**Background**

An operator of unstaffed coffee counters needs a six-axis collaborative robot arm with a gripper for paper cups. It takes cups from the machines and hands them to customers through hatches. The operator runs the counters and repairs them itself. Customers stand within reach of the arm.

**Goals**

- Carry 5 kg at the tool face, at a reach of 915 mm.
- Turn every axis at up to 180°/s.
- Travel at least ±300° on every axis from the upright pose, and ±150° at the elbow.
- Return to a taught point within ±0.2 mm.
- Grip paper cups of 76 to 82 mm diameter.
- Run 15 000 h before a gear needs changing.
- Let one technician exchange a failed joint drive at the counter with hand tools, from a small stock of spares.
- Show the arm's state to people on every side.
- Hold its pose when power fails, and let a trapped person be freed.

**Constraints**

- 500 arms a year.
- Mass with gripper: 25 kg at most.
- With the arm upright, everything up to the elbow stays within 250 mm of the base axis, because machines stand beside it.
- The counter has a recess 16 mm deep for a flange of 168 mm, open underneath, with four M8 bolts and two 8 mm dowels on a 146 mm circle. Whatever hides the recess stays within 220 mm diameter and keeps spills out.
- No cable shows between counter and tool head.
- Tool face to ISO 9409-1-50-4-M6.
- A separate cabinet supplies 48 V DC and a safety-switched 24 V DC, 700 W in all.
- IP54; ISO 10218-1, with contact limits to ISO/TS 15066.
- The maker has a general machine shop, sheet metal work, painting and electronics assembly. Its regular suppliers cover castings, forgings, extrusions, plastic and rubber mouldings, printed parts, gears, bearings and motors.

---

## What the shoulder must hold

The worst case is the arm stretched level. The payload gives 5 × 9.81 × 0.915 = 45 N m. Everything beyond the shoulder, gripper included, is estimated at 16 kg with its centre 0.53 m out: 16 × 9.81 × 0.53 = 83 N m. I design for 130 N m steady, and for an estimated 250 N m when a brake stops the moving arm.

## Layout: side-by-side links and an offset wrist

The links are 425 and 338.5 mm long, and the last offset is 151.5 mm: 915 mm in all. Upper arm and forearm lie side by side, so the elbow folds to ±165°. An offset wrist lets one knee-shaped housing serve twice.

| Choice | Taken | Rejected, and why |
|---|---|---|
| Drive | Flat cartridge round a hollow shaft | Packaged servo and gearbox in line: no bore for the wires, and too long for the 250 - 84.5 = 165.5 mm left beside the base |
| Gear | Strain wave | Planetary with 3 arcmin of play: 0.8 mm at 915 mm |
| Large ratio | 160:1 | 120:1 gives 1.3 × 120 × 0.8 = 125 N m, under 130 |
| Drive sizes | Two, three of each | Large drives in the wrist: 0.87 kg more each in gear, motor, main bearing and brake, or 21 N m more at the shoulder, which passes its 140 N m rating |
| Housings | Cover behind each drive | Closed barrel: stiffer, but board, brake and encoders can't be reached |

## Torque, axis by axis

The large motor gives 1.3 N m without end: 1.3 × 160 × 0.75 = 156 N m at the joint. The gear's mean limit of 140 N m sets the rating. The small one gives 0.5 × 100 × 0.8 = 40 N m, and its gear limits it to 24.

| Axis | Steady need | Rated / peak | Brake at joint |
|---|---|---|---|
| J1 base | acceleration only | 140 / 204 N m | 200 N m |
| J2 shoulder | 130 N m | 140 / 204 | 200 |
| J3 elbow | about 60 | 140 / 204 | 200 |
| J4 | about 17 | 24 / 54 | 40 |
| J5 | about 10 | 24 / 54 | 40 |
| J6 | a few N m | 24 / 54 | 40 |

J1 and J3 are stronger than they need to be. In return, one spare fits three joints, and a weaker look-alike can't end up in the shoulder.

The needs are for 5 kg at the tool face. Held in the fingers, 5 kg would bring J4 to about 23 N m, so that load is for other tools and not for cups.

A crossed roller bearing carries each joint. At J1, 130 N m of tilt on a 65 mm roller circle equals 2 × 130 / 0.065 = 4 kN, against a rating of 20.9 kN.

## Inside a cartridge

The gear cup, a hub and the output flange are screwed together and clamp the bearing's inner ring. Ten M5 on a 30 mm circle hold 10 × 7.7 kN × 0.15 × 15 mm = 173 N m on bare steel. That is less than the peak, so a diamond-coated friction shim goes between cup and hub.

The brake disc floats on two flats of the rotor shaft. These end 0.5 mm short of the friction face, so the springs press the disc on the plate and not on the shaft.

The next link slides over the output flange and takes 20 countersunk M4 from outside, or 12 M3 in the wrist. Two unevenly spaced dowels fix its angle. Axial screws would have to be reached from inside a closed link.

## Links that are cut open for service

A cover opening makes the load pass round two corners of its seat. There the casting thickens inward: from 4 to 15 mm in the shoulder housing, 4 to 8 in the upper arm and 3.5 to 7 in the upper hub. In a brake stop the stress at the shoulder's corners is estimated at 105 MPa, against a yield of 165 for A356-T6, so the castings are ordered heat-treated.

Each long link is made of shorter castings with open ends, which hold the core and let it be cleaned out. They join on 22 mm spigots with epoxy and two M4 screws. The upper arm's spigot has about 5300 mm² of bond at a mean lever of 34 mm, so 250 N m of twist gives 1.4 MPa.

## Pieces, materials and processes

| Pieces | Material | Process and what it asks |
|---|---|---|
| Housings, elbow, forearm | A356-T6 | Sand cast and heat-treated: hollow shapes at 500 a year without a steel die; seats are milled |
| Covers | PC-ABS | Injection moulded: drafted walls and bosses |
| Seam bands | NBR | Compression moulded; thick ring cored |
| Cover gaskets | EPDM | Compression moulded |
| Foot, motor cases, gear housings, ring supports, tool body and flange | 6061-T6 | Turned and drilled: round seats share one axis |
| Bearing retainers | 7075-T6 | Turned |
| Output flanges, rotor shafts, cable tubes | C45 | Turned; shafts and tubes hardened and ground for seals |
| Output hubs | 42CrMo4 | Turned, reamed |
| Clamp rings | 304 | Laser cut |
| Table plates, tie bracket, rear plates, fingers | 5052-H32 | Laser cut; bracket and fingers bent |
| Adapter | 6061-T6 | Milled in two set-ups, drilled from the sides |
| Table gasket, finger pads | EPDM foam, silicone | Die cut |
| Hood | PA12 | Powder printed: undercuts, one per arm |
| Diffuser | PC | Injection moulded |
| Drive, tool and LED boards | FR4 | Reflow soldered |

Gears, motors, bearings, brakes, encoder rings, shaft seals, sockets and the gripper's body are bought.

## Keeping liquid out

Each 10 mm seam between links carries a stretched rubber band whose lip runs on the next housing. Cover gaskets are squeezed from 1.05 to 0.8 mm, and stops under the bosses set that squeeze. A foam mat under the two-part table plate closes the counter's recess.

## Wires through turning joints

The wires run through bores of 17 mm in the large joints and 9 mm in the small ones. Every plug passes its joint, so harness sections are finished on the bench. At J1, 290 mm of free wire takes a full turn: 360 / 0.29 = 1240° per metre. At J6 it is 360 / 0.218 = 1650°.

Motors, logic and brakes have separate supplies: 600 + 48 + 50 = 698 W. An emergency stop cuts motors and brakes but leaves positions and the light ring alive.

## Cup fingers

Each finger is a shallow vee with two pads. Shut, the pads touch a 72 mm circle; open, they leave 89 mm between them.

## Assembly and exchange of a drive

1. Build and run in each cartridge on the bench.
2. Bond the long links, then put each cartridge in through its housing's mouth and screw it from the cover's side.
3. Fit sockets and tie bracket to the foot, then build upward, with each band waiting on its link and the plugs passed through each joint.
4. Fit strips and bands, tie the wires, close the covers and calibrate at the zero marks.
5. Fit the table plates and the gripper.

To exchange a drive, the technician supports the arm, opens the cover, unplugs and unties the wires, pulls the band and its slide strip aside and removes the joining and mounting screws. The link comes off, and the drive leaves through the housing's mouth. Reamed dowel holes make fitting by hand unnecessary.

## Check against the brief

- **5 kg at 915 mm:** not shown yet; 130 of 140 N m at J2, a margin of only 7% on an estimated mass. With the wrist turned diagonally the tool face lies 965 mm out, and the payload adds another 2.5 N m, which leaves 5%. The arm's mass and centre have to be worked out piece by piece; if they bring J2 above 140 N m, the arm must get lighter or J2 a stronger gear.
- **180°/s:** missed at full load. J2 would need 130 × 3.14 / 0.75 = 544 W, and its motor gives 476 W without end, so that lift must run slower. Full speed would leave 600 - 544 = 56 W for losses and the other axes: does the buyer accept the motor's 3500 rpm there, or 3500 × 6 / 160 = 131°/s? Only a lightly loaded joint comes near the speed: 4800 rpm against 5200 unloaded. The wrist motors need 3000 rpm, to be tested. Where people can reach, the limit from the contact tests comes first, and may keep every axis below 180°/s.
- **Travel:** met by the joints, ±360° and ±165°. On a counter the shoulder can't use it all: the straight arm meets the counter at about ±100°. The wires' life in twist is to be tested.
- **±0.2 mm:** to be tested.
- **Cups of 76 to 82 mm:** met in size, with 72 mm shut and 89 mm open. The gripper can press with 70 N a jaw, so the force that holds a full cup without crushing it must be found in trials and set.
- **15 000 h:** to be tested. At a mean of 73 N m and 60°/s the large gear should last 10 000 × (87/73)³ × 2000/1600 = 21 000 h. The small gears' life has yet to be worked out from their maker's rating, first for J4.
- **Drive exchange:** to be tested. Two kinds of spare drive and hand tools are enough, but at J1 some 20 kg of arm must come off, in two lifts or on a stand. Bonded links are replaced whole.
- **Visible state:** missed from straight ahead, where the hood hides the light ring that runs all round the tool head. The ring must grow until it shows past hood and cup; its clearance to the angled tool plug, which reaches over it, and to the forearm has to be worked out.
- **Holding:** met; J2's brake holds 1.5 times the load.
- **Freeing:** missed, as it works only while the cabinet is live. A key then lets one brake be released while the arm is supported. There is no release without power, so in a power cut no brake can be opened. If a joint's processor has failed, its cover must come off first, to reach the button on the board that opens the brake. Each such button must work through the closed cover, as an unstaffed counter may have nobody with the key, and a battery in the cabinet must feed it in a power cut; the button needs a guard against misuse, since J2 would drop the arm. The button's place and seal in each cover, its leads to the board and the battery's size have to be worked out.
- **25 kg:** likely, but estimated at 22 to 23 kg; the same sum of pieces must confirm it, and then the scales.
- **250 mm:** met, under 225 mm.
- **Recess, 220 mm trim and tool face:** met; the foot's flange is 168 mm wide and 16 mm thick with its holes on 146 mm, the trim is 200 mm, and the tool face has four M6 on 50 mm. Whether the mat keeps spills out is to be tested.
- **Hidden cables:** met up to the tool head.
- **Supply:** met, 698 W. For a few seconds the motors could draw twice their 600 W, and the cabinet gives 700 W in all, so the controller caps them at 600 W throughout, which costs acceleration.
- **IP54:** to be tested. The large rotor seals run near the speed limit of NBR, so they are FKM.
- **ISO 10218-1 and ISO/TS 15066:** to be tested. Contact is sensed from motor current alone, and J2's rotor adds about 8 kg m² at the joint, which the limits must allow for. At 180°/s J2 alone would swing the fingertips, 0.14 m beyond the tool face's 0.965 m, into a customer at 3.14 × 1.105 = 3.5 m/s. A safety-rated limit in the controller, which is still to be specified, must therefore keep the arm, wherever people can reach, to a speed that has passed the contact tests. These tests set its value, and before them the arm doesn't run beside customers.

A proof load comes first at the corners of the cover seats in shoulder housing, upper arm and upper hub. At 11 mm the shoulder's would bear 143 MPa, and 165 / 143 = 1.15 is too little for a casting beside customers: the stress may reach 165 / 1.5 = 110 MPa. At 15 mm, if it falls only as the thickness grows, it is 143 × 11 / 15 = 105 MPa, and the wall still stands more than 10 mm clear of the drive. Fatigue has to be worked out too, at all three seats: in the shoulder, 130 N m give about 105 × 130 / 250 = 55 MPa at each full lift. The corners in the upper arm and upper hub are known only to stay under 143 MPa, and have to be worked out against the same 110.

The model that follows has neither the larger light ring nor brake buttons that work through the covers. The ring, these buttons and their battery, J2's load, the speed limit, the contact tests, the proof load and the sums for the shoulder's, upper arm's and upper hub's corners hold up its release.

design.py (build123d, millimetres) builds the pieces and their assembly, and ends with product, the parts list, where each made piece names the folder of its shop programs. Part 1 of 3:

FILE: design.py
"""Six-axis collaborative arm, 5 kg at 915 mm, with a cup gripper."""
import math
from collections import namedtuple
from functools import cache

from build123d import *


class Sizes:
    """A named list of sizes."""

    def __init__(self, **sizes):
        vars(self).update(sizes)


# ---------------------------------------------------------------- axes and pose
SHOULDER_HEIGHT, UPPER_ARM, FOREARM = 149, 425, 338.5
WRIST_OFFSET, WRIST_DROP, TOOL_FACE = 170.5, 151.5, 132.5
TURN, LEAN, FOLD, SWIVEL = 30, 15.5, -93.5, -46
BAND, NECK_L = 10, 12  # gap between two painted links, and the neck that bridges it
STRIP_W, STRIP_T, BAND_GRIP, BAND_GAP, NECK_PLAY, LEDGE_PLAY = 9.7, 0.5, 1.6, 1.2, 1.5, 0.6
BAND_WALL, LIP_IN, LIP_W, LIP_RUN, LIP_BEND = 2.2, 2.8, 1.25, 1.75, 0.6  # a band's lip is drawn free; the housing's mouth bends it back by LIP_BEND
SQUEEZE = 0.2  # both sides of the wave washers are drawn this far into what they press on
PLAY, RIM_PLAY = 0.03, 0.05  # at pilots and bonded seats; round an output flange, whose dowels must go in with it
LEAD_IN, MARK_IN = 0.5, 2.5  # a zero mark stands this far from its seam
EDGE_BREAK = 0.4  # on the castings' rims, each side of a seam band

# ---------------------------------------------------------------- drive cartridges: z runs from the housing's mouth inward
RADIAL_Z, FLANGE_BACK, POCKET_Z, TUBE_Z = -4.7, -1.5, -6, -2
RETAINER_SEAT, OUTPUT_SEAL_W, ROLLER_Z, HUB_Z, SKIRT_L, SKIRT_T = 2, 5, 6, 9, 4, 2
FLANGES_T, LEDGE_T, CLAMP_T, SEAL_W, SEAL_RIB = 8, 6, 2, 4, 1
CASE_FLOOR, SHIM_T, STUD_L, BUSH_WALL, DOWEL_L, DOWEL_PRESS = 6, 0.15, 6, 0.6, 10, 0.02
CASE_DOWEL, CASE_DOWEL_L, CASE_DOWEL_SEAT = 5, 20, 6
DOWEL_SLIP, DOWEL_ZONE = 0.03, 0.025  # a slip fit is reamed this much over its dowel; the zone in which a dowel hole lies
CUP_THREAD, DATUM_ANGLE = 11, -8  # datums are probed at this angle, between the holes
WASHER_H, WAVES, CLIP_GROOVE, CLIP_DEEP, CLIP_WALL = 1, 5, 0.8, 0.5, 2
TUBE_WALL, TUBE_SEAL_W, TUBE_BALL_W = 1.5, 3, 4
BRAKE_PLATE, BRAKE_ROOM = 2, 2.5
DISC_ROOM = 0.5  # the shaft's shoulder and flats end this far short of the friction plate's face, so that the brake's disc floats
ENCODER_T, ENCODER_SEAT, PULLER_GAP, READ_GAP, READER = 2.5, 3, 1.5, 0.5, (5, 3.4, 2.5)
NIP = 0.15  # left open beside each ring of the roller bearing, so that the screws clamp the ring, and behind the toothed ring
BOARD_T, BOARD_SCREW, MOTOR_PEG, PLATE_T, TONGUE = 1.6, 3.2, -15.3, 1.5, 8
MICRO_PEG, NANO_PEG, NANO_PITCH = (4.6, 3), (3.2, 1.7), 2.5  # pegs of Micro-Fit and Nano-Fit sockets: how far behind the mouth, and their holes
POST_ANGLES = (60, -60, 120, -120)  # the first two carry the rear plate
O_CORD, O_DEEP, O_WIDE = 1.5, 1.2, 2
SLOTS, POLES, AIR_GAP, ROTOR_COLLAR = 18, 20, 0.6, 1


# A bus socket on a board looks along +x; a drive has each twice, at -y toward its link and at +y toward its bore. tails: its straight and its looped lead to the tie.
# Power and control have a plug each, and every plug passes its joint's bore: 15 and 9.8 across corners in 16.8, 7.4 and 7.5 in 8.8.
Socket = namedtuple("Socket", "kind mouth y pins tails")


class Cartridge(Sizes):
    """One size of drive, with its stations along the axis."""

    def __init__(self, **sizes):
        super().__init__(**sizes)
        self.rated = min(round(self.motor_torque * self.ratio * self.efficiency), self.gear_torque)
        self.roller_end = ROLLER_Z + self.roller_w
        self.cup_z = self.roller_end + 3
        self.ring_z = self.cup_z + self.cup_l
        self.ring_end = self.ring_z + self.ring_w
        self.split = self.ring_end - 1.5
        self.case_z = self.split + self.support_t
        self.ledge_z = self.split + FLANGES_T
        self.shaft_z = self.ring_end - 2
        self.washer_z = self.ring_end + SEAL_W + SEAL_RIB
        self.front_z = self.washer_z + WASHER_H
        self.rotor_z = self.front_z + self.ball_w + 0.5
        self.stack_z = self.rotor_z + 1
        self.stack_end = self.stack_z + self.stack
        self.collar_z = self.rotor_z if self.front_collar else self.stack_end + self.overhang
        self.collar_end = self.collar_z + ROTOR_COLLAR
        self.hub_z = max(self.stack_end, self.collar_end) + 0.5
        self.rear_z = self.hub_z + 1
        self.brake_z = self.rear_z + self.ball_w
        self.flats_z = self.brake_z + BRAKE_PLATE - DISC_ROOM
        self.floor_z = self.stack_end + self.coil + 1
        self.back = self.floor_z + CASE_FLOOR
        self.brake_end = self.brake_z + self.brake_l
        self.encoder_z = self.brake_end - ENCODER_SEAT
        self.tube_ball_z = self.encoder_z - TUBE_BALL_W
        self.tube_seal_z = self.tube_ball_z - TUBE_SEAL_W - 0.5
        self.track_z = self.brake_end + PULLER_GAP
        self.tube_end = self.track_z + ENCODER_T
        self.board_z = self.tube_end + READ_GAP + READER[2]
        self.post_l = round(self.board_z - self.back)
        self.board_top = self.board_z + BOARD_T
        self.plate_z = self.board_top + self.plate_rise
        self.tie_x = self.post_pcd / 2 * math.cos(math.radians(POST_ANGLES[0])) + TONGUE
        self.tie_z = self.plate_z - self.bundle / 2
        self.coil_r = (self.stator / 2 - self.rim + self.air / 2 + 1.3) / 2
        self.cam_pcd = (self.journal + self.shaft_bore) / 2
        self.tube_bore = self.tube - 2 * TUBE_WALL
        self.board_hole = round(self.tube_bore + 1)
        self.ball = self.journal, self.ball_od, self.ball_w
        self.tube_ball = self.tube, self.tube_ball_od, TUBE_BALL_W


# motor_torque is what the motor gives without end in its shut joint, and gear_torque what the gear bears so; peak is where the drive limits its current.
# The large set is sold with a life of 10 000 h at 87 N m and 2000 rpm, and only J2 at full stretch asks for more.
# A large drive's twenty M3 hold 330 N m by friction (2.3 kN each, mu 0.15), against 250 in a stop on the brake; its two dowels would bear that alone, at 90 MPa in the casting.
# Its cup's ten M5 hold 173 N m on bare steel (7.7 kN each, mu 0.15), and 520 with the friction shim.
LARGE = Cartridge(
    name="Large", axes=(1, 2, 3), motor_torque=1.3, ratio=160, efficiency=0.75, gear_torque=140, peak=204, rotor_seals="rubber FKM",
    neck=105, flange=97, pocket=74, radial_m=4, radial_l=10, radial_n=20, link_dowel=5, link_pcd=89, tube=20, tube_seal=25, tube_ball_od=27,
    roller_d=50, roller_od=80, roller_w=13, roller_pitch=64.3, roller=4.9, lip=60, retainer=95, retainer_pcd=89, retainer_n=12,
    pitch_d=63.5, cup_l=22, cup_room=68, boss=40, boss_t=5.3, cup_pcd=30, cup_m=5, cup_screw=30, cup_n=10, dowel=4, dowel_pcd=41,
    ring=85, ring_w=10, ring_pcd=75, ring_m=4, ring_screw=16, ring_n=16, ring_head=7.5, cam_screw=16, cam_n=6,
    od=103, mount_pcd=96, mount_step=15, under_lugs=(45, 135, 225, 315), case_dowels=(82.5, 262.5), case=89, support_t=4,
    stator=85, stack=20, coil=5.5, coil_groove=(63, 83), air=63, rim=2.2, rotor_bore=51, overhang=0, front_collar=True, lead_hole=6,
    journal=35, ball_od=44, ball_w=5, washer_bore=40, washer_t=0.4, shaft_bore=22, brake_seat=33, flats=31, encoder_seat=30,
    brake=60, brake_l=13, brake_pcd=54, brake_m=3, brake_screw=18, encoder=46, out_encoder=29,
    post_pcd=79, plate_rise=7, board=87, lane=20, brake_y=39.25, phase_wire="AWG16", phase_amps=12, brake_amps=0.42,
    sockets={"power": Socket("Nano-Fit 2x5", -1, 17.3, ("+48V_WRIST", *["+48V"] * 3, *["GND"] * 5, "+48V_LOGIC"), (23, 59)),
             "control": Socket("Micro-Fit 2x2", -1, 30.3, ("+24V_SAFE", "CAN_H", "GND", "CAN_L"), (25, 64))},
    bus_wire="AWG20", bus_amps=12.5, returns=4, bundle=5.3, motor_lead=37, brake_lead=33)
SMALL = Cartridge(
    name="Small", axes=(4, 5, 6), motor_torque=0.5, ratio=100, efficiency=0.8, gear_torque=24, peak=54, rotor_seals="rubber NBR",
    neck=78, flange=72, pocket=52, radial_m=3, radial_l=8, radial_n=12, link_dowel=3, link_pcd=65, tube=12, tube_seal=16, tube_ball_od=18,
    roller_d=30, roller_od=55, roller_w=10, roller_pitch=42.1, roller=3.8, lip=38, retainer=70, retainer_pcd=64, retainer_n=8,
    pitch_d=43.2, cup_l=21.5, cup_room=48, boss=27.2, boss_t=3.6, cup_pcd=19, cup_m=3, cup_screw=25, cup_n=6, dowel=3, dowel_pcd=23,
    ring=60, ring_w=6.5, ring_pcd=54, ring_m=3, ring_screw=12, ring_n=12, ring_head=5.8, cam_screw=10, cam_n=4,
    od=76.5, mount_pcd=70.5, mount_step=60, under_lugs=(), case_dowels=(), case=64, support_t=5.5,
    stator=60, stack=10, coil=4.5, coil_groove=(44, 58.4), air=43, rim=1.8, rotor_bore=33, overhang=1, front_collar=False, lead_hole=5,
    journal=25, ball_od=32, ball_w=4, washer_bore=29, washer_t=0.25, shaft_bore=13.5, brake_seat=23, flats=21.4, encoder_seat=21,
    brake=46, brake_l=12, brake_pcd=39.5, brake_m=2.5, brake_screw=16, encoder=33, out_encoder=20,
    post_pcd=54, plate_rise=8, board=62, lane=14.5, brake_y=25, phase_wire="AWG20", phase_amps=4, brake_amps=0.25,
    sockets={"power": Socket("Nano-Fit 1x2", -0.5, 18.2, ("+48V", "GND"), (17, 46)),
             "control": Socket("GH 4", 6, 9.9, ("+24V_SAFE", "CAN_H", "CAN_L", "+48V_LOGIC"), (15, 39))},
    bus_wire="AWG22", bus_amps=4, returns=1, bundle=3.1, motor_lead=37, brake_lead=25)

# ---------------------------------------------------------------- housings: the mouth lies on z = 0, the side leg or the arm runs along +x
# Knees are two mitred barrels; long and short are their legs, outer and inner the reach of the blends at the mitre.
SHOULDER = Sizes(name="Shoulder", joint=LARGE, d=120, long=120, short=74.5, outer=30, inner=10, wall=4,
                 parting=120, cover_end=60, bosses=((-39.5, 36.5), (40, 38)), well_lip=(130, 155), leg_mark=180)
WRIST = Sizes(name="Wrist", joint=SMALL, d=85, long=79, short=62.5, outer=31, inner=8, wall=3.5,
              parting=79, cover_end=49, bosses=((-26.5, 25), (39, 30)), well_lip=(130, 102), leg_mark=0)
# Heads are a barrel that flares into an arm; flare is the blend's reach along the arm, cheek and throat its reach beside and under it.
UPPER_BAR = Sizes(wide=64, deep=90, edge=28, spigot=(54, 79, 14), passage=(46, 67, 10), screw_side=1)
FORE_BAR = Sizes(wide=60, deep=53, edge=34, spigot=(51, 43, 16), passage=(43, 31, 11), screw_side=-1)
LOWER_HUB = Sizes(name="Lower hub", joint=LARGE, bar=UPPER_BAR, d=120, top=131, flare=40, cheek=18, throat=22, seam=102, wall=4,
                  parting=103, cover_end=64, bosses=((-39.5, 36.5), (52, 19)), well_lip=(136, 118))
UPPER_HUB = Sizes(name="Upper hub", joint=LARGE, bar=UPPER_BAR, d=112, top=131, flare=42, cheek=16, throat=22, seam=102, wall=3.5,
                  parting=103, cover_end=64, bosses=((-37, 34), (52, 19)), well_lip=(136, 117))
ELBOW = Sizes(name="Elbow", joint=LARGE, bar=FORE_BAR, d=112, top=92.5, flare=42, cheek=32, throat=20, seam=102, wall=3.5)
FORE_HEAD = Sizes(name="Forearm", joint=SMALL, bar=FORE_BAR, d=85, top=116, flare=29, cheek=8, throat=20, seam=72, wall=3.5,
                  parting=92, cover_end=47, bosses=((-33, 17), (36, 14)))
DRAFT, CROWN = 0.025, 750  # lean of the covers' walls; an arm's outer and under faces fall by y squared over CROWN
COVER_WALL, GASKET_T, GASKET_SQUEEZE, COVER_CORNER, COVER_LEAN = 2.5, 0.8, 0.25, 8, 3
BOSS_D, WELL_D, COVER_GRIP, COVER_WEB, LUG_D, LUG_H, LUG_L = 10, 7, 13, 1.4, 9, 11, 30
LIP_OVAL = (3.2, 9)  # half axes of the cut that blunts a rear well's lip; well_lip is the way in which that lip looks, and its height
SWELLS = {SHOULDER: (11, 54), LOWER_HUB: (4, 35), UPPER_HUB: (3.5, 33)}  # what the wall gains inward at both corners of the cover's seat, and their y
SWELL_R, SWELL_RUN = 10, 28  # a swell is full within this radius, and runs out over this length
STOP_D, STOP_SUNK, STOP_PLAY, STOP_ROOM = 6, 1.5, 0.08, 6.5
MOUTH_MARKS = {SHOULDER: -90, LOWER_HUB: 0, UPPER_HUB: -90, ELBOW: -90, FORE_HEAD: 180, WRIST: -90}  # each meets its neighbour's with the arm straight up
SPIGOT_L, BOND, COLLAR, SPIGOT_SCREWS, MOUNT_X, MOUNT_H = 22, 0.2, 6, 7, 74, 4
LABEL_Z, LABEL_H, LABEL_ARC, LABEL_T, LABEL_CORNER = 18, 80, 62, 0.2, 2

# ---------------------------------------------------------------- base
PLATE_D, PLATE_H, PLATE_PCD, PLATE_ANGLES, PLATE_SEAM = 200, 3, 182, (10, 90, 170), 0.6
FOOT_D, FOOT_T, FOOT_PCD, FOOT_COLLAR = 168, 16, 146, 118  # the foot's flange is let into the counter, flush with its top
FOOT_WELL, FOOT_WELL_H, FOOT_FLOOR, DATA_SOCKET_X = 76, 11, 16, 25
POWER_SOCKET, DATA_SOCKET = (20, 22), (16, 19)  # thread and width across flats; each lead's plug passes its socket's hole
MAT_T, MAT_FITTED, MAT_GRIP = 2, 1.4, 0.6
BRACKET_SCREWS, BRACKET_BASE, BRACKET_W, BRACKET_H, BRACKET_BEND, BRACKET_TIE = (-18, 5), (10, 20), 6, 21, 1.5, 16
EARTH_R, EARTH_D, EARTH_H = 67.5, 12, 15

# ---------------------------------------------------------------- tool head and gripper: z runs outward from J5, +x is the socket's side
TOOL_D, TOOL_BORE, TOOL_ROOM, TOOL_PCD, TOOL_FLOOR, TOOL_RIM, SOCKET_Z, PORT_Z, PORT_CAP_H = 83, 63, 59, 70, 118, 126, 94.5, 113.5, 8
LIGHT_Z, LIGHT_W, LIGHT_LIP, LIGHT_D, LIGHT_SEAT, LED_D, LED_BORE, LED_T, LED_TAB = 101.5, 6, 1.5, 92, 76, 88, 76.4, 1, 10
LIGHT_WALL, LIGHT_FILLET = 2, 1
TOOL_PINS, LIGHT_PINS = ("AI1", "AI2", "DI1", "DI2", "TOOL_24V", "DO1", "DO2", "GND"), ("+24V", "GREEN", "RED")
TOOL_AMPS, LOGIC_AMPS, GATE_AMPS = 0.7, 0.05, 0.015
TOOL_BOARD_D, TOOL_POST_PCD, TOOL_POST_L, SEALING_T, TOOL_PILOT, PORT_L = 56, 46, 5, 0.5, 1.9, 12
TOOL_BUS, TOOL_TIE, TOOL_BUNDLE = Socket("Micro-Fit 2x2", -12.5, 9, ("+48V_LOGIC", "CAN_H", "GND", "CAN_L"), (10,)), (4.5, 3), 2.4
ISO_RIM, ISO_PCD, ISO_RECESS, ISO_DEEP, ISO_PIN = 63, 50, 31.5, 6, 6  # ISO 9409-1-50-4-M6
ADAPTER_W, ADAPTER_T, ADAPTER_TOP, ADAPTER_R, ADAPTER_CORNER, ADAPTER_PILOT, UNDERSIDE = 86, 14, 40, 20, 3, 4, -46
GRIPPER_Z = TOOL_FACE + ADAPTER_T
GRIPPER_X, GRIPPER_W, GRIPPER_H, GRIPPER_L, GRIPPER_BOLTS = -30, 84, 32, 50, (-40, 29)
GRIPPER_SOCKET = (-35, 161)
JAW_Y, JAW_Z, JAW_PITCH, STROKE, PINION_D = 30, 205, 12, 10, 10
FINGER_T, FINGER_H, FINGER_SPLAY, FINGER_ROOT, FINGER_LEGS, FINGER_BEND = 4, 24, 12, (198, 220), (43, 18), 5
PAD_L, PAD_H, PAD_T, PAD_CORNER, PAD_AT = 11, 22, 2, 2, 7
HOOD_Z, HOOD_L, HOOD_TOP, HOOD_EDGE, HOOD_NOSE, HOOD_WALL = 121, 80, 45, 20, 34, 2.5
HOOD_W = ADAPTER_W + 2 * HOOD_WALL + 0.4
WING_SPAN, WING_L, WING_TOP, WING_EDGE, HOOD_HEEL = 160, 18, -9, 3, 7
RIB_H, RIB_W, RIB_T, RIB_PLAY = 8, 16, 2, 0.3
HOOD_SCREW, HOOD_EXIT, HOOD_ENTRY = (-34, 141), (16, 152), (14, 157)
SOCKET_H, PLUG_RISE, PLUG_ARM, PLUG_D = 6, 17, 18, 11
LIGHT_LEAD, SOCKET_LEAD, GRIPPER_LEAD = 29, 36, 180

UP, DOWN = (Align.CENTER, Align.CENTER, Align.MIN), (Align.CENTER, Align.CENTER, Align.MAX)
FLIP = Rot(180, 0, 0)
CLEARANCE = {2.5: 2.9, 3: 3.4, 4: 4.5, 5: 5.5, 6: 6.6, 8: 9}
PITCH = {2.5: 0.45, 3: 0.5, 4: 0.7, 5: 0.8, 6: 1, 8: 1, 16: 1.5, 20: 1.5}  # M8, M16 and M20 are the sockets' fine threads
SUNK = 0.2  # countersunk heads lie this far under the face


# ================================================================ features
Holes = namedtuple("Holes", "name places d depth kind head sunk", defaults=("plain", 0, 0))


def circle_of(pcd, angles, z, facing=1):
    """Places on a bolt circle, on a face that looks along +z or -z."""
    return [Rot(0, 0, a) * Pos(pcd / 2, 0, z) * (FLIP if facing < 0 else Pos()) for a in angles]


def evenly(count, start=0):
    return [start + 360 * k / count for k in range(count)]


def round_about(d, angles, z):
    """Places that look outward from a cylinder."""
    return [Rot(0, 0, a) * Pos(d / 2, 0, z) * Rot(0, 90, 0) for a in angles]


def lowered(places, by):
    return [p * Pos(0, 0, -by) for p in places]


def countersunk(name, places, m, depth):
    return Holes(name, places, CLEARANCE[m], depth, "sink", round(2.24 * m + 2 * SUNK, 2))


def corners(profile):
    """(radius, z) along a turned profile of (diameter, z) or (diameter, z, chamfer)."""
    spots, out = [Vector(p[0] / 2, p[1]) for p in profile], []
    for k, (p, spot) in enumerate(zip(profile, spots)):
        out += [spot + (spots[n % len(spots)] - spot).normalized() * p[2] for n in (k - 1, k + 1)] if len(p) > 2 else [spot]
    return [(v.X, v.Y) for v in out]


def half_section(profile):
    with BuildSketch(Plane.XZ) as section:
        with BuildLine():
            Polyline(corners(profile), close=True)
        make_face()
    return section.sketch


def ring_profile(bore, d, z0, z1, *edge):
    return [(bore, z0, *edge), (d, z0, *edge), (d, z1, *edge), (bore, z1, *edge)]


def turned(profile, holes=()):
    """A revolved piece with its holes."""
    with BuildPart() as piece:
        revolve(half_section(profile), Axis.Z)
        if holes:
            add(drilled(holes), mode=Mode.SUBTRACT)
    return piece.part


def drilled(holes):
    """What the holes take away. Blind threads are drilled three pitches deeper, reamed holes one millimetre."""
    cuts = []
    for h in holes:
        mouth = {"sink": [(1.2 * h.head, 0.1 * h.head), (h.d, (h.d - h.head) / 2)], "counterbore": [(h.head, 0), (h.head, -h.sunk), (h.d, -h.sunk)],
                 "mark": [(h.d, 1)]}.get(h.kind, [(h.d, 0)])
        floor = [(0, -h.depth - 0.3 * h.d * (h.kind == "mark"))]
        if h.kind in ("tap", "ream"):
            core, deep = (h.d - PITCH[h.d], h.depth + 3 * PITCH[h.d]) if h.kind == "tap" else (round(h.d - 0.2, 1), h.depth + 1)
            floor = [(core, -h.depth), (core, -deep), (0, -deep - 0.18 * core)]
        cut = turned([(0, mouth[0][1]), *mouth, (h.d, -h.depth), *floor])
        cuts += [place * cut for place in h.places]
    return cuts


# ================================================================ skins
def blend(a, b, reach):
    """The larger of two distances, rounded off where they come within reach of each other."""
    return max(a, b) + reach * max(1 - abs(a - b) / reach, 0) ** 3 / 6


def outside_knee(h, x, y, z, wall):
    """How far a point lies outside a knee."""
    side = min(max((z - h.long - x) / h.d, -1), 1)
    back = DRAFT * blend(z - h.long + 8, 0, 10) - x
    return math.hypot(y, blend(back, z - h.long, (h.outer + h.inner) / 2 + side * ((h.outer - h.inner) / 2 - wall))) - h.d / 2 + wall


def outside_head(h, x, y, z, wall):
    """How far a point lies outside a head: barrel and arm, the flare between them, and the crowned outer face."""
    under, crown, full = h.top - h.bar.deep, y * y / CROWN, 2.3
    down = min(max((under + 25 - z) / (25 + h.throat), 0), 1)
    reach = h.cheek + (h.throat - h.cheek) * down * down * (3 - 2 * down)
    arm = blend(blend(abs(y) - h.bar.wide / 2, under - z + crown, h.bar.edge - wall) + wall, reach - x * (reach + 10) / 20, 10)
    u, v = max(1 - (math.hypot(x, y) - h.d / 2 + wall) / h.flare, 1e-6), max(1 - arm / reach, 1e-6)
    n = (u**full + v**full) ** (1 / full)
    side = (1 - n) / math.hypot((u / n) ** (full - 1) / h.flare, (v / n) ** (full - 1) / reach)
    return blend(side + DRAFT * blend(z - h.top + 42, 0, 16), z - h.top + crown + wall, h.bar.edge - 1.5 * wall)


def swell(h, x, y, z):
    """What the wall gains at a point near a corner of the cover's seat, round which the link's whole load passes."""
    gain, aside = SWELLS[h]
    near = min(max(1 - (math.hypot(x - h.cover_end, abs(y) - aside, z - h.parting) - SWELL_R) / SWELL_RUN, 0), 1)
    return gain * near * near * (3 - 2 * near)


def fan_section(h, wall, angle, swollen, count=28):
    """Half of the section in a plane that fans from the mouth (0 degrees) to the end of the side leg (90)."""
    outside, end, middle = (outside_head, h.seam, h.top - h.bar.deep / 2) if hasattr(h, "bar") else (outside_knee, h.long, h.long)
    cos, sin = math.cos(math.radians(angle)), math.sin(math.radians(angle))

    def edge(start, along, across):
        far, step = 0, 4
        while step > 1e-5:
            s = start + along * (far + step)
            spot = end - cos * s, across * (far + step), sin * s
            far, step = (far + step, step) if outside(h, *spot, wall) + (swell(h, *spot) if swollen else 0) < 0 else (far, step / 2)
        return start + along * far, across * far

    inside = min(end / max(cos, 1e-9), middle / max(sin, 1e-9))
    near, far = edge(inside, -1, 0)[0], edge(inside, 1, 0)[0]
    centre = (near + far) / 2
    stretch = (far - centre) / edge(centre, 0, 1)[1]
    spots = [edge(centre, -stretch * math.cos(math.pi * k / count), math.sin(math.pi * k / count)) for k in range(count + 1)]
    ways = [Vector(0, spots[1][1], 0), Vector(0, -spots[-2][1], 0)]
    return Wire([Edge.make_spline([Vector(end - cos * s, y, sin * s) for s, y in spots], ways, parameters=list(range(count + 1)), scale=False)])


@cache
def skin(h, wall=0, onward=0, swollen=False):
    """A housing's outer body, lofted through its sections; with wall, the room inside, less its swells if swollen. onward carries its arm on past the seam."""
    half = [Shell.make_loft([fan_section(h, wall, 2.5 * k, swollen) for k in range(37)]).face()]
    if onward:
        half.append(Face.extrude(half[0].edges().sort_by(Axis.X)[-1], (onward, 0, 0)))
    faces = half + [f.mirror(Plane.XZ) for f in half]
    rims = ShapeList(e for f in faces for e in f.edges())
    return Solid(Shell([*faces, Face(Wire(rims.sort_by(Axis.Z)[:2])), Face(Wire(rims.sort_by(Axis.X)[-2:]))]))


UPPER_ONWARD = UPPER_ARM - LOWER_HUB.seam - UPPER_HUB.seam
UPPER_END, FORE_END = UPPER_ARM - UPPER_HUB.seam, FOREARM - FORE_HEAD.seam


def cover_zone(h, lift=0):
    """All that lies over a housing's cover seat, lifted off it."""
    end, z, high = h.cover_end - lift, h.parting + lift, h.d
    with BuildPart() as zone:
        with BuildSketch(Plane.XZ) as side:
            Polygon((-h.d, z), (end, z), (end + high * math.tan(math.radians(COVER_LEAN)), z + high), (-h.d, z + high), align=None)
            fillet(side.vertices().group_by(Axis.Y)[0].sort_by(Axis.X)[-1], COVER_CORNER - lift)
        extrude(amount=h.d, both=True)
    return zone.part


def boss_places(h, z):
    return [Pos(x, side * y, z) for x, y in h.bosses for side in (1, -1)]


def toward_wall(h):
    return [(x, side * (y + LUG_L / 2)) for x, y in h.bosses for side in (1, -1)]


def lugs(h):
    """Shelves from the wall to each cover screw."""
    with BuildPart() as shelves:
        with BuildSketch(Plane.XY.offset(h.parting - LUG_H)):
            with Locations(*toward_wall(h)):
                SlotCenterToCenter(LUG_L, LUG_D, rotation=90)
        extrude(amount=LUG_H + 6)
    return shelves.part


def along_arm(h, size, x0, x1, less=0):
    """A rounded bar along the middle of an arm."""
    with BuildPart() as bar:
        with BuildSketch(Plane.YZ.offset(x0)):
            with Locations((0, h.top - h.bar.deep / 2)):
                RectangleRounded(size[0] - less, size[1] - less, size[2] - less / 2)
        extrude(amount=x1 - x0)
    return bar.part


def side_leg(h):
    """Where the cartridge that carries a knee's side leg has its origin."""
    return Pos(h.short + BAND, 0, h.long) * Rot(0, 90, 0)


def radial_places(j, d):
    return round_about(d, evenly(j.radial_n), RADIAL_Z)


def radial_holes(j, at=Pos()):
    return countersunk("joining screws", [at * p for p in radial_places(j, j.neck)], j.radial_m, (j.neck - j.flange) / 2 + 1)


def link_dowel_places(j, facing=1):
    """Two, unevenly spaced, so that a link goes on in one position only. Pressed into the flange and a slip fit in the link, they back up the countersunk screws under torque."""
    return circle_of(j.link_pcd, (180 / j.radial_n, 180 - 180 / j.radial_n), -BAND, facing)


def neck_dowel_holes(j, at, kind="ream"):
    return Holes("link dowel holes", [at * p for p in link_dowel_places(j)], j.link_dowel + DOWEL_SLIP, COLLAR if kind == "ream through" else DOWEL_L / 2 + 0.5, kind)


def neck_bore(j):
    """The seat of an output flange."""
    return turned([(0, -BAND), (j.flange, -BAND), (j.flange, NECK_L - BAND - LEAD_IN), (j.flange + 2 * LEAD_IN, NECK_L - BAND), (0, NECK_L - BAND)])


def neck_passage(j):
    return j.flange - 18


def spigot_places(h, x, on_spigot=False):
    """The two screws through a spigot, on the arm's hidden face."""
    side = h.bar.screw_side
    z = h.top - h.bar.deep / 2 + side * ((h.bar.spigot[1] - BOND) if on_spigot else h.bar.deep) / 2
    return [Pos(x, y, z) * (FLIP if side < 0 else Pos()) for y in (SPIGOT_SCREWS, -SPIGOT_SCREWS)]


def spigot_taps(h):
    return Holes("spigot threads", spigot_places(h, h.seam + SPIGOT_L / 2, True), 4, 7, "tap through")


def socket_holes(h, x):
    return countersunk("spigot screws", spigot_places(h, x), 4, 6.5)


def zero_mark(place):
    return Holes("zero mark", [place], 2.5, 0.3, "mark")


def key_angles(j):
    return evenly(3, j.mount_step / 2)


def mount_places(j, z, facing=1):
    """The screws that hold a cartridge; none lies where a cover's lug would bar the driver."""
    return circle_of(j.mount_pcd, [a for a in range(0, 360, j.mount_step) if a not in j.under_lugs], z, facing)


def case_dowel_holes(j, z, facing, depth, kind="ream through", over=DOWEL_SLIP):
    """The large drives are pinned from the gear housing, through both flanges, into the ledge; all but the first are slip fits."""
    return [Holes("case dowel holes", circle_of(j.mount_pcd, j.case_dowels, z, facing), CASE_DOWEL + over, depth, kind)] if j.case_dowels else []


def ledge_holes(h):
    j = h.joint
    return [Holes("key holes", circle_of(j.mount_pcd, key_angles(j), j.ledge_z, -1), 4.8, 3, "dimple"),
            Holes("cartridge screws", mount_places(j, j.ledge_z + LEDGE_T + 1), CLEARANCE[3], LEDGE_T + 1, "counterbore", 5.8, 1),
            *case_dowel_holes(j, j.ledge_z + LEDGE_T + 1, 1, LEDGE_T + 1),
            Holes("room for the cover's rear stops", boss_places(h, h.parting)[:2], STOP_ROOM, STOP_SUNK, "dimple"),
            Holes("seats of the cover's front stops", boss_places(h, h.parting)[2:], STOP_D, STOP_SUNK, "dimple"),
            Holes("cover threads", boss_places(h, h.parting - STOP_SUNK), 3, 6.5, "tap")]


def cast_room(h, stock=0):
    """The hollow of a housing that holds a cartridge, with its ledge, lugs and end collar; stock is left on the bores."""
    j = h.joint
    with BuildPart() as room:
        add(skin(h, h.wall, UPPER_ONWARD * (h is LOWER_HUB), h in SWELLS))
        if h is LOWER_HUB:
            split(bisect_by=Plane.YZ.offset(UPPER_END - SPIGOT_L - COLLAR), keep=Keep.BOTTOM)
            add(along_arm(h, h.bar.spigot, UPPER_END - 2 * SPIGOT_L, UPPER_END + 10 * stock, 3))
        elif hasattr(h, "bar"):
            split(bisect_by=Plane.YZ.offset(h.seam - COLLAR), keep=Keep.BOTTOM)
            add(along_arm(h, h.bar.passage, h.seam - 2 * COLLAR, h.seam + SPIGOT_L + 10 * stock))
        else:
            split(bisect_by=Plane.YZ.offset(h.short - COLLAR), keep=Keep.BOTTOM)
            add(side_leg(h) * turned(ring_profile(0, neck_passage(j), -BAND - 2 * COLLAR, NECK_L - BAND + 10 * stock)))
        add([turned(ring_profile(j.case - 2 * stock, h.d - h.wall, j.ledge_z - 1.5, j.ledge_z + LEDGE_T + 1)), lugs(h)], mode=Mode.SUBTRACT)
    return room.part


def broken_rim(h):
    """The chamfer round a barrel's cut end, where a hand guides the arm."""
    return turned([(h.d - 2 * EDGE_BREAK - 2, -1), (h.d + 2, -1), (h.d + 2, EDGE_BREAK + 1)])


def cartridge_seat(h):
    """Cut from the mouth in one setting: its rim, room for the next link's neck, the face of the ledge and its lead-in."""
    j = h.joint
    return [broken_rim(h), turned(ring_profile(0, j.neck + NECK_PLAY, 0, NECK_L - BAND + 1)),
            turned([(0, j.ledge_z - 2), (j.od + LEDGE_PLAY, j.ledge_z - 2), (j.od + LEDGE_PLAY, j.ledge_z), (j.case + 0.6, j.ledge_z), (j.case, j.ledge_z + 0.3), (0, j.ledge_z + 0.3)])]


def cross_holes(h):
    """What is drilled in a jig."""
    marks = [zero_mark(round_about(h.d, [MOUTH_MARKS[h]], MARK_IN)[0])]
    if h is LOWER_HUB:
        return [socket_holes(h, UPPER_END - SPIGOT_L / 2), *marks]
    if h is ELBOW:
        return [radial_holes(h.joint, ELBOW_NECK), spigot_taps(h), *marks]
    if hasattr(h, "bar"):
        return [spigot_taps(h), *marks]
    return [radial_holes(h.joint, side_leg(h)), zero_mark(side_leg(h) * round_about(h.d, [h.leg_mark], -BAND - MARK_IN)[0]), *marks]


def spigot(h):
    with BuildPart() as plug:
        add(along_arm(h, h.bar.spigot, h.seam - 1, h.seam + SPIGOT_L, BOND))
        chamfer(plug.faces().sort_by(Axis.X)[-1].edges(), LEAD_IN)
    return plug.part


def neck(j):
    return turned(ring_profile(0, j.neck, -BAND - 1, NECK_L - BAND))


def housing(h):
    """A casting that holds a cartridge under a cover."""
    with BuildPart() as casting:
        add(skin(h, 0, UPPER_ONWARD * (h is LOWER_HUB)))
        if not hasattr(h, "bar"):
            split(bisect_by=Plane.YZ.offset(h.short), keep=Keep.BOTTOM)
            add(side_leg(h) * neck(h.joint))
        elif h is not LOWER_HUB:
            add(spigot(h))
        add(cast_room(h), mode=Mode.SUBTRACT)
        add([cover_zone(h), *cartridge_seat(h)], mode=Mode.SUBTRACT)
        if h is LOWER_HUB:
            add(along_arm(h, h.bar.spigot, UPPER_END - SOCKET_L, UPPER_END), mode=Mode.SUBTRACT)
        elif not hasattr(h, "bar"):
            add(side_leg(h) * Pos(0, 0, -BAND) * FLIP * broken_rim(h), mode=Mode.SUBTRACT)
            add([side_leg(h) * neck_bore(h.joint), *drilled([neck_dowel_holes(h.joint, side_leg(h), "ream through")])], mode=Mode.SUBTRACT)
        add(drilled(ledge_holes(h) + cross_holes(h)), mode=Mode.SUBTRACT)
    return casting.part


def make_shoulder_housing():
    return housing(SHOULDER)


def make_upper_arm():
    return housing(LOWER_HUB)


def make_upper_hub():
    return housing(UPPER_HUB)


def make_forearm_head():
    return housing(FORE_HEAD)


def make_wrist_housing():
    return housing(WRIST)


ELBOW_NECK = Pos(0, 0, -BAND) * FLIP


def elbow_room(stock=0):
    h = ELBOW
    with BuildPart() as room:
        add(skin(h, h.wall))
        split(bisect_by=Plane.YZ.offset(h.seam - COLLAR), keep=Keep.BOTTOM)
        split(bisect_by=Plane.XY.offset(COLLAR), keep=Keep.TOP)
        add(along_arm(h, h.bar.passage, h.seam - 2 * COLLAR, h.seam + SPIGOT_L + 10 * stock))
        revolve(half_section(ring_profile(0, neck_passage(h.joint), -NECK_L - 10 * stock, 2 * COLLAR)), Axis.Z)
    return room.part


def make_elbow():
    with BuildPart() as casting:
        add(skin(ELBOW))
        add([ELBOW_NECK * neck(LARGE), spigot(ELBOW)])
        add(elbow_room(), mode=Mode.SUBTRACT)
        add([ELBOW_NECK * neck_bore(LARGE), broken_rim(ELBOW)], mode=Mode.SUBTRACT)
        add(drilled([*cross_holes(ELBOW), neck_dowel_holes(LARGE, ELBOW_NECK, "ream through")]), mode=Mode.SUBTRACT)
    return casting.part


def forearm_bar(wall, x0, x1):
    return Solid.extrude(Pos(x0 - ELBOW.seam) * skin(ELBOW, wall).faces().sort_by(Axis.X)[-1], (x1 - x0, 0, 0))


def forearm_tube_room(stock=0):
    with BuildPart() as room:
        add(forearm_bar(ELBOW.wall, ELBOW.seam + SPIGOT_L + COLLAR, FORE_END - SPIGOT_L - COLLAR))
        add(along_arm(ELBOW, FORE_BAR.spigot, ELBOW.seam - 10 * stock, FORE_END + 10 * stock, 3))
    return room.part


FOREARM_TUBE_HOLES = [socket_holes(ELBOW, x) for x in (ELBOW.seam + SPIGOT_L / 2, FORE_END - SPIGOT_L / 2)]
SOCKET_L = SPIGOT_L + 1


def make_forearm_tube():
    with BuildPart() as casting:
        add(forearm_bar(0, ELBOW.seam, FORE_END))
        add(forearm_tube_room(), mode=Mode.SUBTRACT)
        add([along_arm(ELBOW, FORE_BAR.spigot, x, x + SOCKET_L) for x in (ELBOW.seam, FORE_END - SOCKET_L)], mode=Mode.SUBTRACT)
        add(drilled(FOREARM_TUBE_HOLES), mode=Mode.SUBTRACT)
    return casting.part


# ================================================================ covers, gaskets and bands
def cover_room(h):
    """The hollow under a cover, round its four drafted bosses and the webs that tie them to the wall."""
    with BuildPart() as room:
        add(skin(h, COVER_WALL))
        with Locations(*boss_places(h, h.parting)):
            Cone(BOSS_D / 2 - 0.4, BOSS_D / 2 + 0.8, 65, align=UP, mode=Mode.SUBTRACT)
        with BuildSketch(Plane.XY.offset(h.parting)):
            with Locations(*toward_wall(h)):
                Rectangle(COVER_WEB, LUG_L)
        extrude(amount=60, taper=-0.6, mode=Mode.SUBTRACT)
    return room.part


def screw_wells(h):
    well = turned([(0, -STOP_SUNK - 1), (3.4, -STOP_SUNK - 1), (3.8, COVER_GRIP), (WELL_D - 0.4, COVER_GRIP), (WELL_D + 1.6, 70), (0, 70)])
    return [place * well for place in boss_places(h, h.parting)]


def well_lips(h):
    """The rear wells leave the dome at a slant of 15 degrees. Their lips end on a land of 0.6 in place of a feather edge"""
    if not hasattr(h, "well_lip"):
        return []
    (x, y), (angle, z) = h.bosses[0], h.well_lip
    with BuildPart() as cut:
        with BuildSketch(Plane.YZ):
            with Locations((0, z + LIP_OVAL[1])):
                Ellipse(*LIP_OVAL)
        extrude(amount=WELL_D)
    return [Pos(x, side * y) * Rot(0, 0, side * angle) * cut.part for side in (1, -1)]


def cover_stops(h, play=0):
    """Under each boss, through the gasket and into the lug; their ends set the squeeze on the flat. The front pair draws the cover toward the seat's upright arch and holds it there,
    and the rear pair has room for the moulding's scatter."""
    d = STOP_D - STOP_PLAY + play
    return [place * turned([(0, -STOP_SUNK), (d, -STOP_SUNK, 0.4), (d, GASKET_T + play), (0, GASKET_T + play)]) for place in boss_places(h, h.parting)]


def cover(h):
    with BuildPart() as lid:
        add(skin(h))
        add(cover_zone(h, GASKET_T), mode=Mode.INTERSECT)
        add(cover_room(h), mode=Mode.SUBTRACT)
        add(cover_stops(h))
        add(screw_wells(h) + well_lips(h), mode=Mode.SUBTRACT)
    return lid.part


def gasket(h):
    """Soft EPDM, 30 Shore A, bonded to the cover's rim, with an eye round each stop."""
    with BuildPart() as room:
        add(skin(h, h.wall))
        add(lugs(h), mode=Mode.SUBTRACT)
    with BuildPart() as seal:
        add(skin(h))
        add(cover_zone(h, -GASKET_SQUEEZE), mode=Mode.INTERSECT)
        add(cover_zone(h, GASKET_T), mode=Mode.SUBTRACT)
        add(room.part, mode=Mode.SUBTRACT)
        add(cover_stops(h, 0.4), mode=Mode.SUBTRACT)
    return seal.part


def make_shoulder_cover():
    return cover(SHOULDER)


def make_lower_hub_cover():
    return cover(LOWER_HUB)


def make_upper_hub_cover():
    return cover(UPPER_HUB)


def make_forearm_cover():
    return cover(FORE_HEAD)


def make_wrist_cover():
    return cover(WRIST)


def make_shoulder_gasket():
    return gasket(SHOULDER)


def make_lower_hub_gasket():
    return gasket(LOWER_HUB)


def make_upper_hub_gasket():
    return gasket(UPPER_HUB)


def make_forearm_gasket():
    return gasket(FORE_HEAD)


def make_wrist_gasket():
    return gasket(WRIST)


def band(h):
    """The rubber ring that closes a seam, a little under the paint; it is stretched over the slide strip. Its thin, greased lip leans outward like a V-ring's and
    runs on the housing's mouth: after the stretch and all tolerances it is still bent by 0.3 to 0.75. The shoulder's thick ring is cored from behind."""
    bore, d = h.joint.neck + 2 * STRIP_T - BAND_GRIP, h.d - 2
    root, inner, outer, web = d - 2 * LIP_IN, bore + 2 * BAND_WALL, d - 2 * BAND_WALL, -BAND_GAP - BAND_WALL
    tip, thick = root + 2 * LIP_RUN, outer > inner
    core = [(inner, -BAND), (inner, web, 0.5), (outer, web, 0.5), (outer, -BAND)]
    lip = [(root + 2 * LIP_W, -BAND_GAP, 0.4), (tip + 2 * LIP_W, LIP_BEND, 0.7), (tip, LIP_BEND), (root, -BAND_GAP)]
    return turned([(bore, -BAND, 0.3), *core * thick, (d, -BAND, 0.3), (d, -BAND_GAP), *lip, *[(bore, -BAND_GAP, 0.3)] * thick])


def make_shoulder_band():
    return band(SHOULDER)


def make_elbow_band():
    return band(ELBOW)


def make_wrist_band():
    return band(WRIST)


def make_slide_strip(j):
    with BuildPart() as strip:
        revolve(half_section(ring_profile(j.neck, j.neck + 2 * STRIP_T, -BAND, STRIP_W - BAND)), Axis.Z, 358)
    return strip.part


def make_label():
    with BuildPart() as label:
        section = half_section(ring_profile(SHOULDER.d + 0.06, SHOULDER.d + 0.06 + 2 * LABEL_T, LABEL_Z, LABEL_Z + LABEL_H))
        revolve(section.rotate(Axis.Z, 180 - LABEL_ARC / 2), Axis.Z, LABEL_ARC)
        fillet(label.edges().sort_by(SortBy.LENGTH)[:4], LABEL_CORNER)
    return label.part


# ================================================================ base
BASE_MOUTH = SHOULDER_HEIGHT - SHOULDER.long

FOOT_SEAT, SOCKET_CORE, PLATE_Z = BASE_MOUTH - BAND, POWER_SOCKET[0] - PITCH[POWER_SOCKET[0]], FOOT_T + MAT_FITTED
FOOT_PROFILE = [(FOOT_WELL, 0, LEAD_IN), (FOOT_D, 0, LEAD_IN), (FOOT_D, FOOT_T, 1), (FOOT_COLLAR, FOOT_T), (FOOT_COLLAR, FOOT_SEAT, LEAD_IN), (LARGE.neck, FOOT_SEAT),
                (LARGE.neck, FOOT_SEAT + NECK_L, LEAD_IN), (LARGE.flange, FOOT_SEAT + NECK_L, LEAD_IN), (LARGE.flange, FOOT_SEAT),
                (neck_passage(LARGE), FOOT_SEAT), (neck_passage(LARGE), FOOT_FLOOR), (SOCKET_CORE, FOOT_FLOOR), (SOCKET_CORE, FOOT_WELL_H), (FOOT_WELL, FOOT_WELL_H)]
BRACKET_SPOTS, BRACKET_FACE = [(BRACKET_SCREWS[0], side * BRACKET_SCREWS[1]) for side in (1, -1)], -LARGE.bundle / 2
FOOT_HOLES = [Holes("mounting bolts", circle_of(FOOT_PCD, evenly(4, 45), FOOT_T), CLEARANCE[8], FOOT_T, "counterbore", 17, 10),  # for ISO 4762 M8 on ISO 7089 washers
              Holes("dowel holes", circle_of(FOOT_PCD, evenly(2, 90), FOOT_T), 8, FOOT_T, "ream through"),
              Holes("earth thread", [Pos(-EARTH_R, 0, FOOT_T)], 5, FOOT_T, "tap through"),
              *(Holes(name, places, m, FOOT_FLOOR - FOOT_WELL_H, "tap through") for name, places, m in (
                  ("power socket's thread", [Pos(0, 0, FOOT_FLOOR)], POWER_SOCKET[0]), ("data socket's thread", [Pos(DATA_SOCKET_X, 0, FOOT_FLOOR)], DATA_SOCKET[0]),
                  ("bracket threads", [Pos(x, y, FOOT_FLOOR) for x, y in BRACKET_SPOTS], 3))),
              radial_holes(LARGE, Pos(0, 0, BASE_MOUTH)), neck_dowel_holes(LARGE, Pos(0, 0, BASE_MOUTH)), zero_mark(Pos(SHOULDER.d / 2 + MARK_IN, 0, FOOT_T))]
PLATE_BORE, PLATE_NOTCH, MAT_D = FOOT_COLLAR + 4, EARTH_D + 3, PLATE_D - 2
PLATE_SCREWS = circle_of(PLATE_PCD, [side * a for side in (1, -1) for a in PLATE_ANGLES], PLATE_Z + PLATE_H)
MAT_HOLES = [(0, 0, FOOT_COLLAR - MAT_GRIP), (-EARTH_R, 0, EARTH_D - MAT_GRIP), *((p.position.X, p.position.Y, 4) for p in PLATE_SCREWS)]


def make_foot():
    return turned(FOOT_PROFILE, FOOT_HOLES)


def make_table_plate():
    """Half of the trim ring that hides the foot's flange and bolts; the other half is the same, turned over."""
    with BuildPart() as plate:
        with BuildSketch():
            Circle(PLATE_D / 2)
            Circle(PLATE_BORE / 2, mode=Mode.SUBTRACT)
            with Locations((-EARTH_R, 0)):
                Circle(PLATE_NOTCH / 2, mode=Mode.SUBTRACT)
            with Locations(*circle_of(PLATE_PCD, PLATE_ANGLES, 0)):
                Circle(CLEARANCE[4] / 2, mode=Mode.SUBTRACT)
            split(bisect_by=Plane.ZX.offset(PLATE_SEAM / 2), keep=Keep.TOP)
        extrude(amount=PLATE_H)
    return plate.part


def make_table_gasket():
    """Closed-cell EPDM, squeezed 30% under the trim ring. It hugs the collar and the earth post, and shuts the bolts' counterbores and the counter's recess against spills;
    its rim is folded up while the bolts go in"""
    with BuildPart() as mat:
        with BuildSketch():
            Circle(MAT_D / 2)
            for x, y, d in MAT_HOLES:
                with Locations((x, y)):
                    Circle(d / 2, mode=Mode.SUBTRACT)
        extrude(amount=MAT_T)
    return mat.part


def bracket_base():
    with BuildSketch() as base:
        with Locations((BRACKET_SCREWS[0], 0)):
            RectangleRounded(*BRACKET_BASE, 2)
        with Locations(*BRACKET_SPOTS):
            Circle(CLEARANCE[3] / 2, mode=Mode.SUBTRACT)
    return base.sketch


def tie_notches():
    with BuildSketch() as notches:
        with Locations((0, BRACKET_W / 2), (0, -BRACKET_W / 2)):
            SlotOverall(4, 2)
    return notches.sketch


def make_tie_bracket():
    """Its finger stands in the mouth of J1's bore. The bus is tied to it, so that no twist reaches the sockets' leads"""
    x = BRACKET_FACE - PLATE_T / 2
    with BuildPart() as bracket:
        with BuildLine(Plane.XZ) as middle:
            FilletPolyline((x, BRACKET_H), (x, PLATE_T / 2), (BRACKET_SCREWS[0], PLATE_T / 2), radius=BRACKET_BEND + PLATE_T / 2)
        with BuildSketch(Plane.XY.offset(BRACKET_H)):
            with Locations((x, 0)):
                Rectangle(PLATE_T, BRACKET_W)
        sweep(path=middle.wire())
        extrude(bracket_base(), PLATE_T)
        extrude(Pos(x, 0, BRACKET_TIE) * Rot(0, 90, 0) * tie_notches(), PLATE_T, both=True, mode=Mode.SUBTRACT)
    return bracket.part


def make_earth_post():
    return turned([(0, -6), (5, -6), (5, 0), (EARTH_D, 0), (EARTH_D, 3), (7, 3), (7, 5), (EARTH_D, 5), (EARTH_D, EARTH_H, 1), (0, EARTH_H)])


def make_base_socket(m, flats):
    """M12 socket, L-coded for power to IEC 61076-2-111 or A-coded for data to IEC 61076-2-101; it looks down through the counter"""
    with BuildPart() as socket:
        revolve(half_section([(0, -2), (9, -2), (9, -10.5), (12, -10.5, LEAD_IN), (12, 0), (m, 0), (m, FOOT_FLOOR - FOOT_WELL_H, LEAD_IN), (0, FOOT_FLOOR - FOOT_WELL_H)]), Axis.Z)
        with BuildSketch():
            RegularPolygon(flats / 2, 6, major_radius=False, rotation=30)
        extrude(amount=-3)
    return socket.part


# ================================================================ made pieces of a cartridge
def dowel_places(j, z=HUB_Z, facing=1):
    return circle_of(j.dowel_pcd, evenly(2, 180 / j.cup_n), z, facing)


def output_flange(j):
    rim, pilot = j.flange - RIM_PLAY, j.roller_d - PLAY
    return ([(j.tube_bore, POCKET_Z, 2), (j.pocket, POCKET_Z), (j.pocket, -BAND, LEAD_IN), (rim, -BAND, LEAD_IN), (rim, FLANGE_BACK, 0.3), (j.lip, FLANGE_BACK),
             (j.lip, ROLLER_Z, 0.8), (pilot, ROLLER_Z), (pilot, HUB_Z, LEAD_IN), (j.tube, HUB_Z, LEAD_IN), (j.tube, TUBE_Z), (j.tube_bore, TUBE_Z)],
            [Holes("cup threads", circle_of(j.cup_pcd, evenly(j.cup_n), HUB_Z), j.cup_m, CUP_THREAD, "tap"),
             Holes("dowel holes", dowel_places(j), j.dowel + DOWEL_SLIP, DOWEL_L / 2 + 0.5, "ream"),
             Holes("link dowel holes", link_dowel_places(j, -1), j.link_dowel - DOWEL_PRESS, DOWEL_L / 2, "ream"),
             Holes("joining threads", radial_places(j, j.flange), j.radial_m, j.radial_l - (j.neck - j.flange) / 2 + 1.4, "tap")])


def output_hub(j):
    """The cup's screws draw it toward the flange, with the roller bearing's inner ring between their lips."""
    face, back, seat = HUB_Z + NIP, j.cup_z - SHIM_T, j.roller_d + 0.02
    return ([(j.tube, face, 0.3), (seat, face, LEAD_IN), (seat, j.roller_end), (j.lip, j.roller_end, 0.3), (j.lip, back, 0.3), (j.tube, back, LEAD_IN)],
            [Holes("cup screws", circle_of(j.cup_pcd, evenly(j.cup_n), face, -1), CLEARANCE[j.cup_m], back - face),
             Holes("dowel holes", dowel_places(j, face, -1), j.dowel - DOWEL_PRESS, DOWEL_L / 2 - NIP, "ream")])


def retainer(j):
    """Its face clamps the roller bearing's outer ring and squeezes the O-ring that lies round it, inside the screws; its skirt centres the lip seal on the gear housing."""
    skirt, end = j.retainer + 2 * SKIRT_T, ROLLER_Z + SKIRT_L
    return ([(j.lip + 10, 0, LEAD_IN), (j.roller_od, 0, 0.3), (j.roller_od, RETAINER_SEAT), (skirt, RETAINER_SEAT, SKIRT_T), (skirt, end, 0.3),
             (j.retainer, end, 0.3), (j.retainer, ROLLER_Z), (j.lip + 10, ROLLER_Z, 0.3)],
            [Holes("retainer screws", circle_of(j.retainer_pcd, evenly(j.retainer_n), RETAINER_SEAT, -1), CLEARANCE[3], ROLLER_Z - RETAINER_SEAT)])


def gear_housing(j):
    """It holds the roller bearing and, on a shoulder, the toothed ring, so that ring and cup are meshed in plain view before the cam comes. An O-ring at each end keeps the grease in."""
    face, flange, barrel = ROLLER_Z + NIP, j.split - 11, j.retainer - PLAY
    groove, front_groove = j.ring + 2 * O_WIDE, j.roller_od + 2 * O_WIDE
    return ([(j.roller_od, ROLLER_Z + O_DEEP, 0.3), (front_groove, ROLLER_Z + O_DEEP), (front_groove, face), (barrel, face, LEAD_IN), (barrel, flange),
             (j.od, flange, LEAD_IN), (j.od, j.split, LEAD_IN), (groove, j.split), (groove, j.split - O_DEEP), (j.ring + 0.02, j.split - O_DEEP, 0.3),
             (j.ring + 0.02, j.ring_z), (j.cup_room, j.ring_z, 0.3), (j.cup_room, j.roller_end), (j.roller_od, j.roller_end)],
            [Holes("retainer threads", circle_of(j.retainer_pcd, evenly(j.retainer_n), face, -1), 3, 9, "tap"),
             Holes("ring threads", ring_places(j, j.ring_z), j.ring_m, j.ring_screw - j.ring_w + 1.5, "tap"),
             Holes("mounting threads", mount_places(j, j.split), 3, 7, "tap"),
             Holes("case threads", circle_of(j.mount_pcd, key_angles(j), j.split), 2.5, 5, "tap"),
             *case_dowel_holes(j, j.split, 1, CASE_DOWEL_SEAT, "ream", -DOWEL_PRESS)])


def ring_places(j, z, facing=1):
    return circle_of(j.ring_pcd, evenly(j.ring_n), z, facing)


def flange_holes(j, z0, z1):
    return [Holes("mounting screws", mount_places(j, z0, -1), CLEARANCE[3], z1 - z0),
            Holes("case screws", circle_of(j.mount_pcd, key_angles(j), z0, -1), CLEARANCE[2.5], z1 - z0), *case_dowel_holes(j, z0, -1, z1 - z0)]


def ring_support(j):
    """The wall between gear and motor. It is centred on the toothed ring and holds the shaft's seal; the front bearing floats in it on the wave washer."""
    face, wall, hub, rib = j.ring_end + NIP, j.ring_end + 6, j.front_z + j.ball_w, j.ring_end + SEAL_W
    seal, seat, pilot = j.journal + 7, j.ball_od + 0.02, j.stator + 0.02
    return ([(j.ring + 0.02, j.split, 0.3), (j.od, j.split, 0.3), (j.od, j.case_z, 0.3), (pilot, j.case_z), (pilot, wall, 0.3), (j.ball_od + 6, wall), (j.ball_od + 6, hub, 0.3),
             (seat, hub, 0.3), (seat, j.washer_z), (j.journal + 3, j.washer_z), (j.journal + 3, rib), (seal, rib), (seal, face, 0.3), (j.ring + 0.02, face)],
            [*flange_holes(j, j.split, j.case_z), Holes("room for the ring screws' heads", ring_places(j, face, -1), j.ring_head, j.ring_m, "dimple")])


def motor_case(j):
    """The stator is bonded in it. Its hub, under the coils' ends, holds the rear bearing between a shoulder and the brake's plate: this bearing locates the rotor."""
    seat, pilot, well = j.stator + 0.05, j.case - PLAY, j.brake + 0.1
    bearing, shoulder, (hub, room) = j.ball_od + 0.01, j.ball_od - 2.5, j.coil_groove
    return ([(seat, j.case_z, 0.3), (j.od, j.case_z, 0.3), (j.od, j.ledge_z, LEAD_IN), (pilot, j.ledge_z), (pilot, j.back, 1), (well, j.back, 0.3), (well, j.brake_z),
             (bearing, j.brake_z, 0.3), (bearing, j.rear_z), (shoulder, j.rear_z), (shoulder, j.hub_z), (hub, j.hub_z), (hub, j.floor_z), (room, j.floor_z),
             (room, j.stack_end), (seat, j.stack_end)],
            [*flange_holes(j, j.case_z, j.ledge_z),
             Holes("brake threads", circle_of(j.brake_pcd, evenly(3, 30), j.brake_z), j.brake_m, j.brake_z - j.hub_z, "tap through"),
             Holes("post threads", circle_of(j.post_pcd, POST_ANGLES, j.back), 3, CASE_FLOOR, "tap through"),
             Holes("lead hole", [Pos(-j.coil_r - 1, 0, j.back)], j.lead_hole, CASE_FLOOR)])


def rotor_shaft(j):
    """The magnet rotor is bonded against a collar, ahead of it in the large drive and behind it in the small one.
    The rear end is bored for the seal that keeps the gear's grease from brake and encoders, and for the cable tube's bearing."""
    journal, shoulder, seat, collar = j.journal + 0.01, j.journal + 2.5, j.rotor_bore - PLAY, j.rotor_bore + 3
    end, ring, bearing, relief = j.flats_z, j.encoder_seat + 0.02, j.tube_ball_od - 0.01, j.tube_ball_od + 0.4
    if j.front_collar:
        drum = [(shoulder, j.collar_z), (collar, j.collar_z), (collar, j.collar_end), (seat, j.collar_end), (seat, j.stack_end - 1, LEAD_IN), (shoulder, j.stack_end - 1)]
    else:
        drum = [(shoulder, j.stack_z), (seat, j.stack_z, LEAD_IN), (seat, j.collar_z), (collar, j.collar_z), (collar, j.collar_end), (shoulder, j.collar_end)]
    return ([(j.shaft_bore, j.shaft_z, 0.3), (journal, j.shaft_z, LEAD_IN), (journal, j.rotor_z - 0.5), (shoulder, j.rotor_z - 0.5), *drum, (shoulder, j.rear_z), (journal, j.rear_z),
             (journal, end, 0.3), (j.brake_seat, end), (j.brake_seat, j.encoder_z, 0.3), (ring, j.encoder_z), (ring, j.brake_end, 0.3),
             (relief, j.brake_end), (relief, j.encoder_z + LEAD_IN), (bearing, j.encoder_z), (bearing, j.tube_ball_z), (j.tube_seal, j.tube_ball_z, 0.3),
             (j.tube_seal, j.tube_seal_z), (j.shaft_bore, j.tube_seal_z)],
            [Holes("cam threads", circle_of(j.cam_pcd, evenly(j.cam_n), j.shaft_z, -1), 3, j.cam_screw - (j.shaft_z - j.ring_z) + 1, "tap")])


def clip_groove(j):
    """Diameter and edges of the groove behind the rear bearing."""
    return j.journal - 2 * CLIP_DEEP, j.brake_z, j.brake_z + CLIP_GROOVE


def flatted_shaft(j):
    """Two flats drive the brake's disc."""
    groove, *edges = clip_groove(j)
    with BuildPart() as shaft:
        add(turned(*rotor_shaft(j)))
        revolve(half_section(ring_profile(groove, j.ball_od, *edges)), Axis.Z, mode=Mode.SUBTRACT)
        with Locations(*circle_of(j.flats, evenly(2), j.flats_z)):
            Box(5, j.brake_seat, j.brake_l, align=(Align.MIN, Align.CENTER, Align.MIN), mode=Mode.SUBTRACT)
    return shaft.part
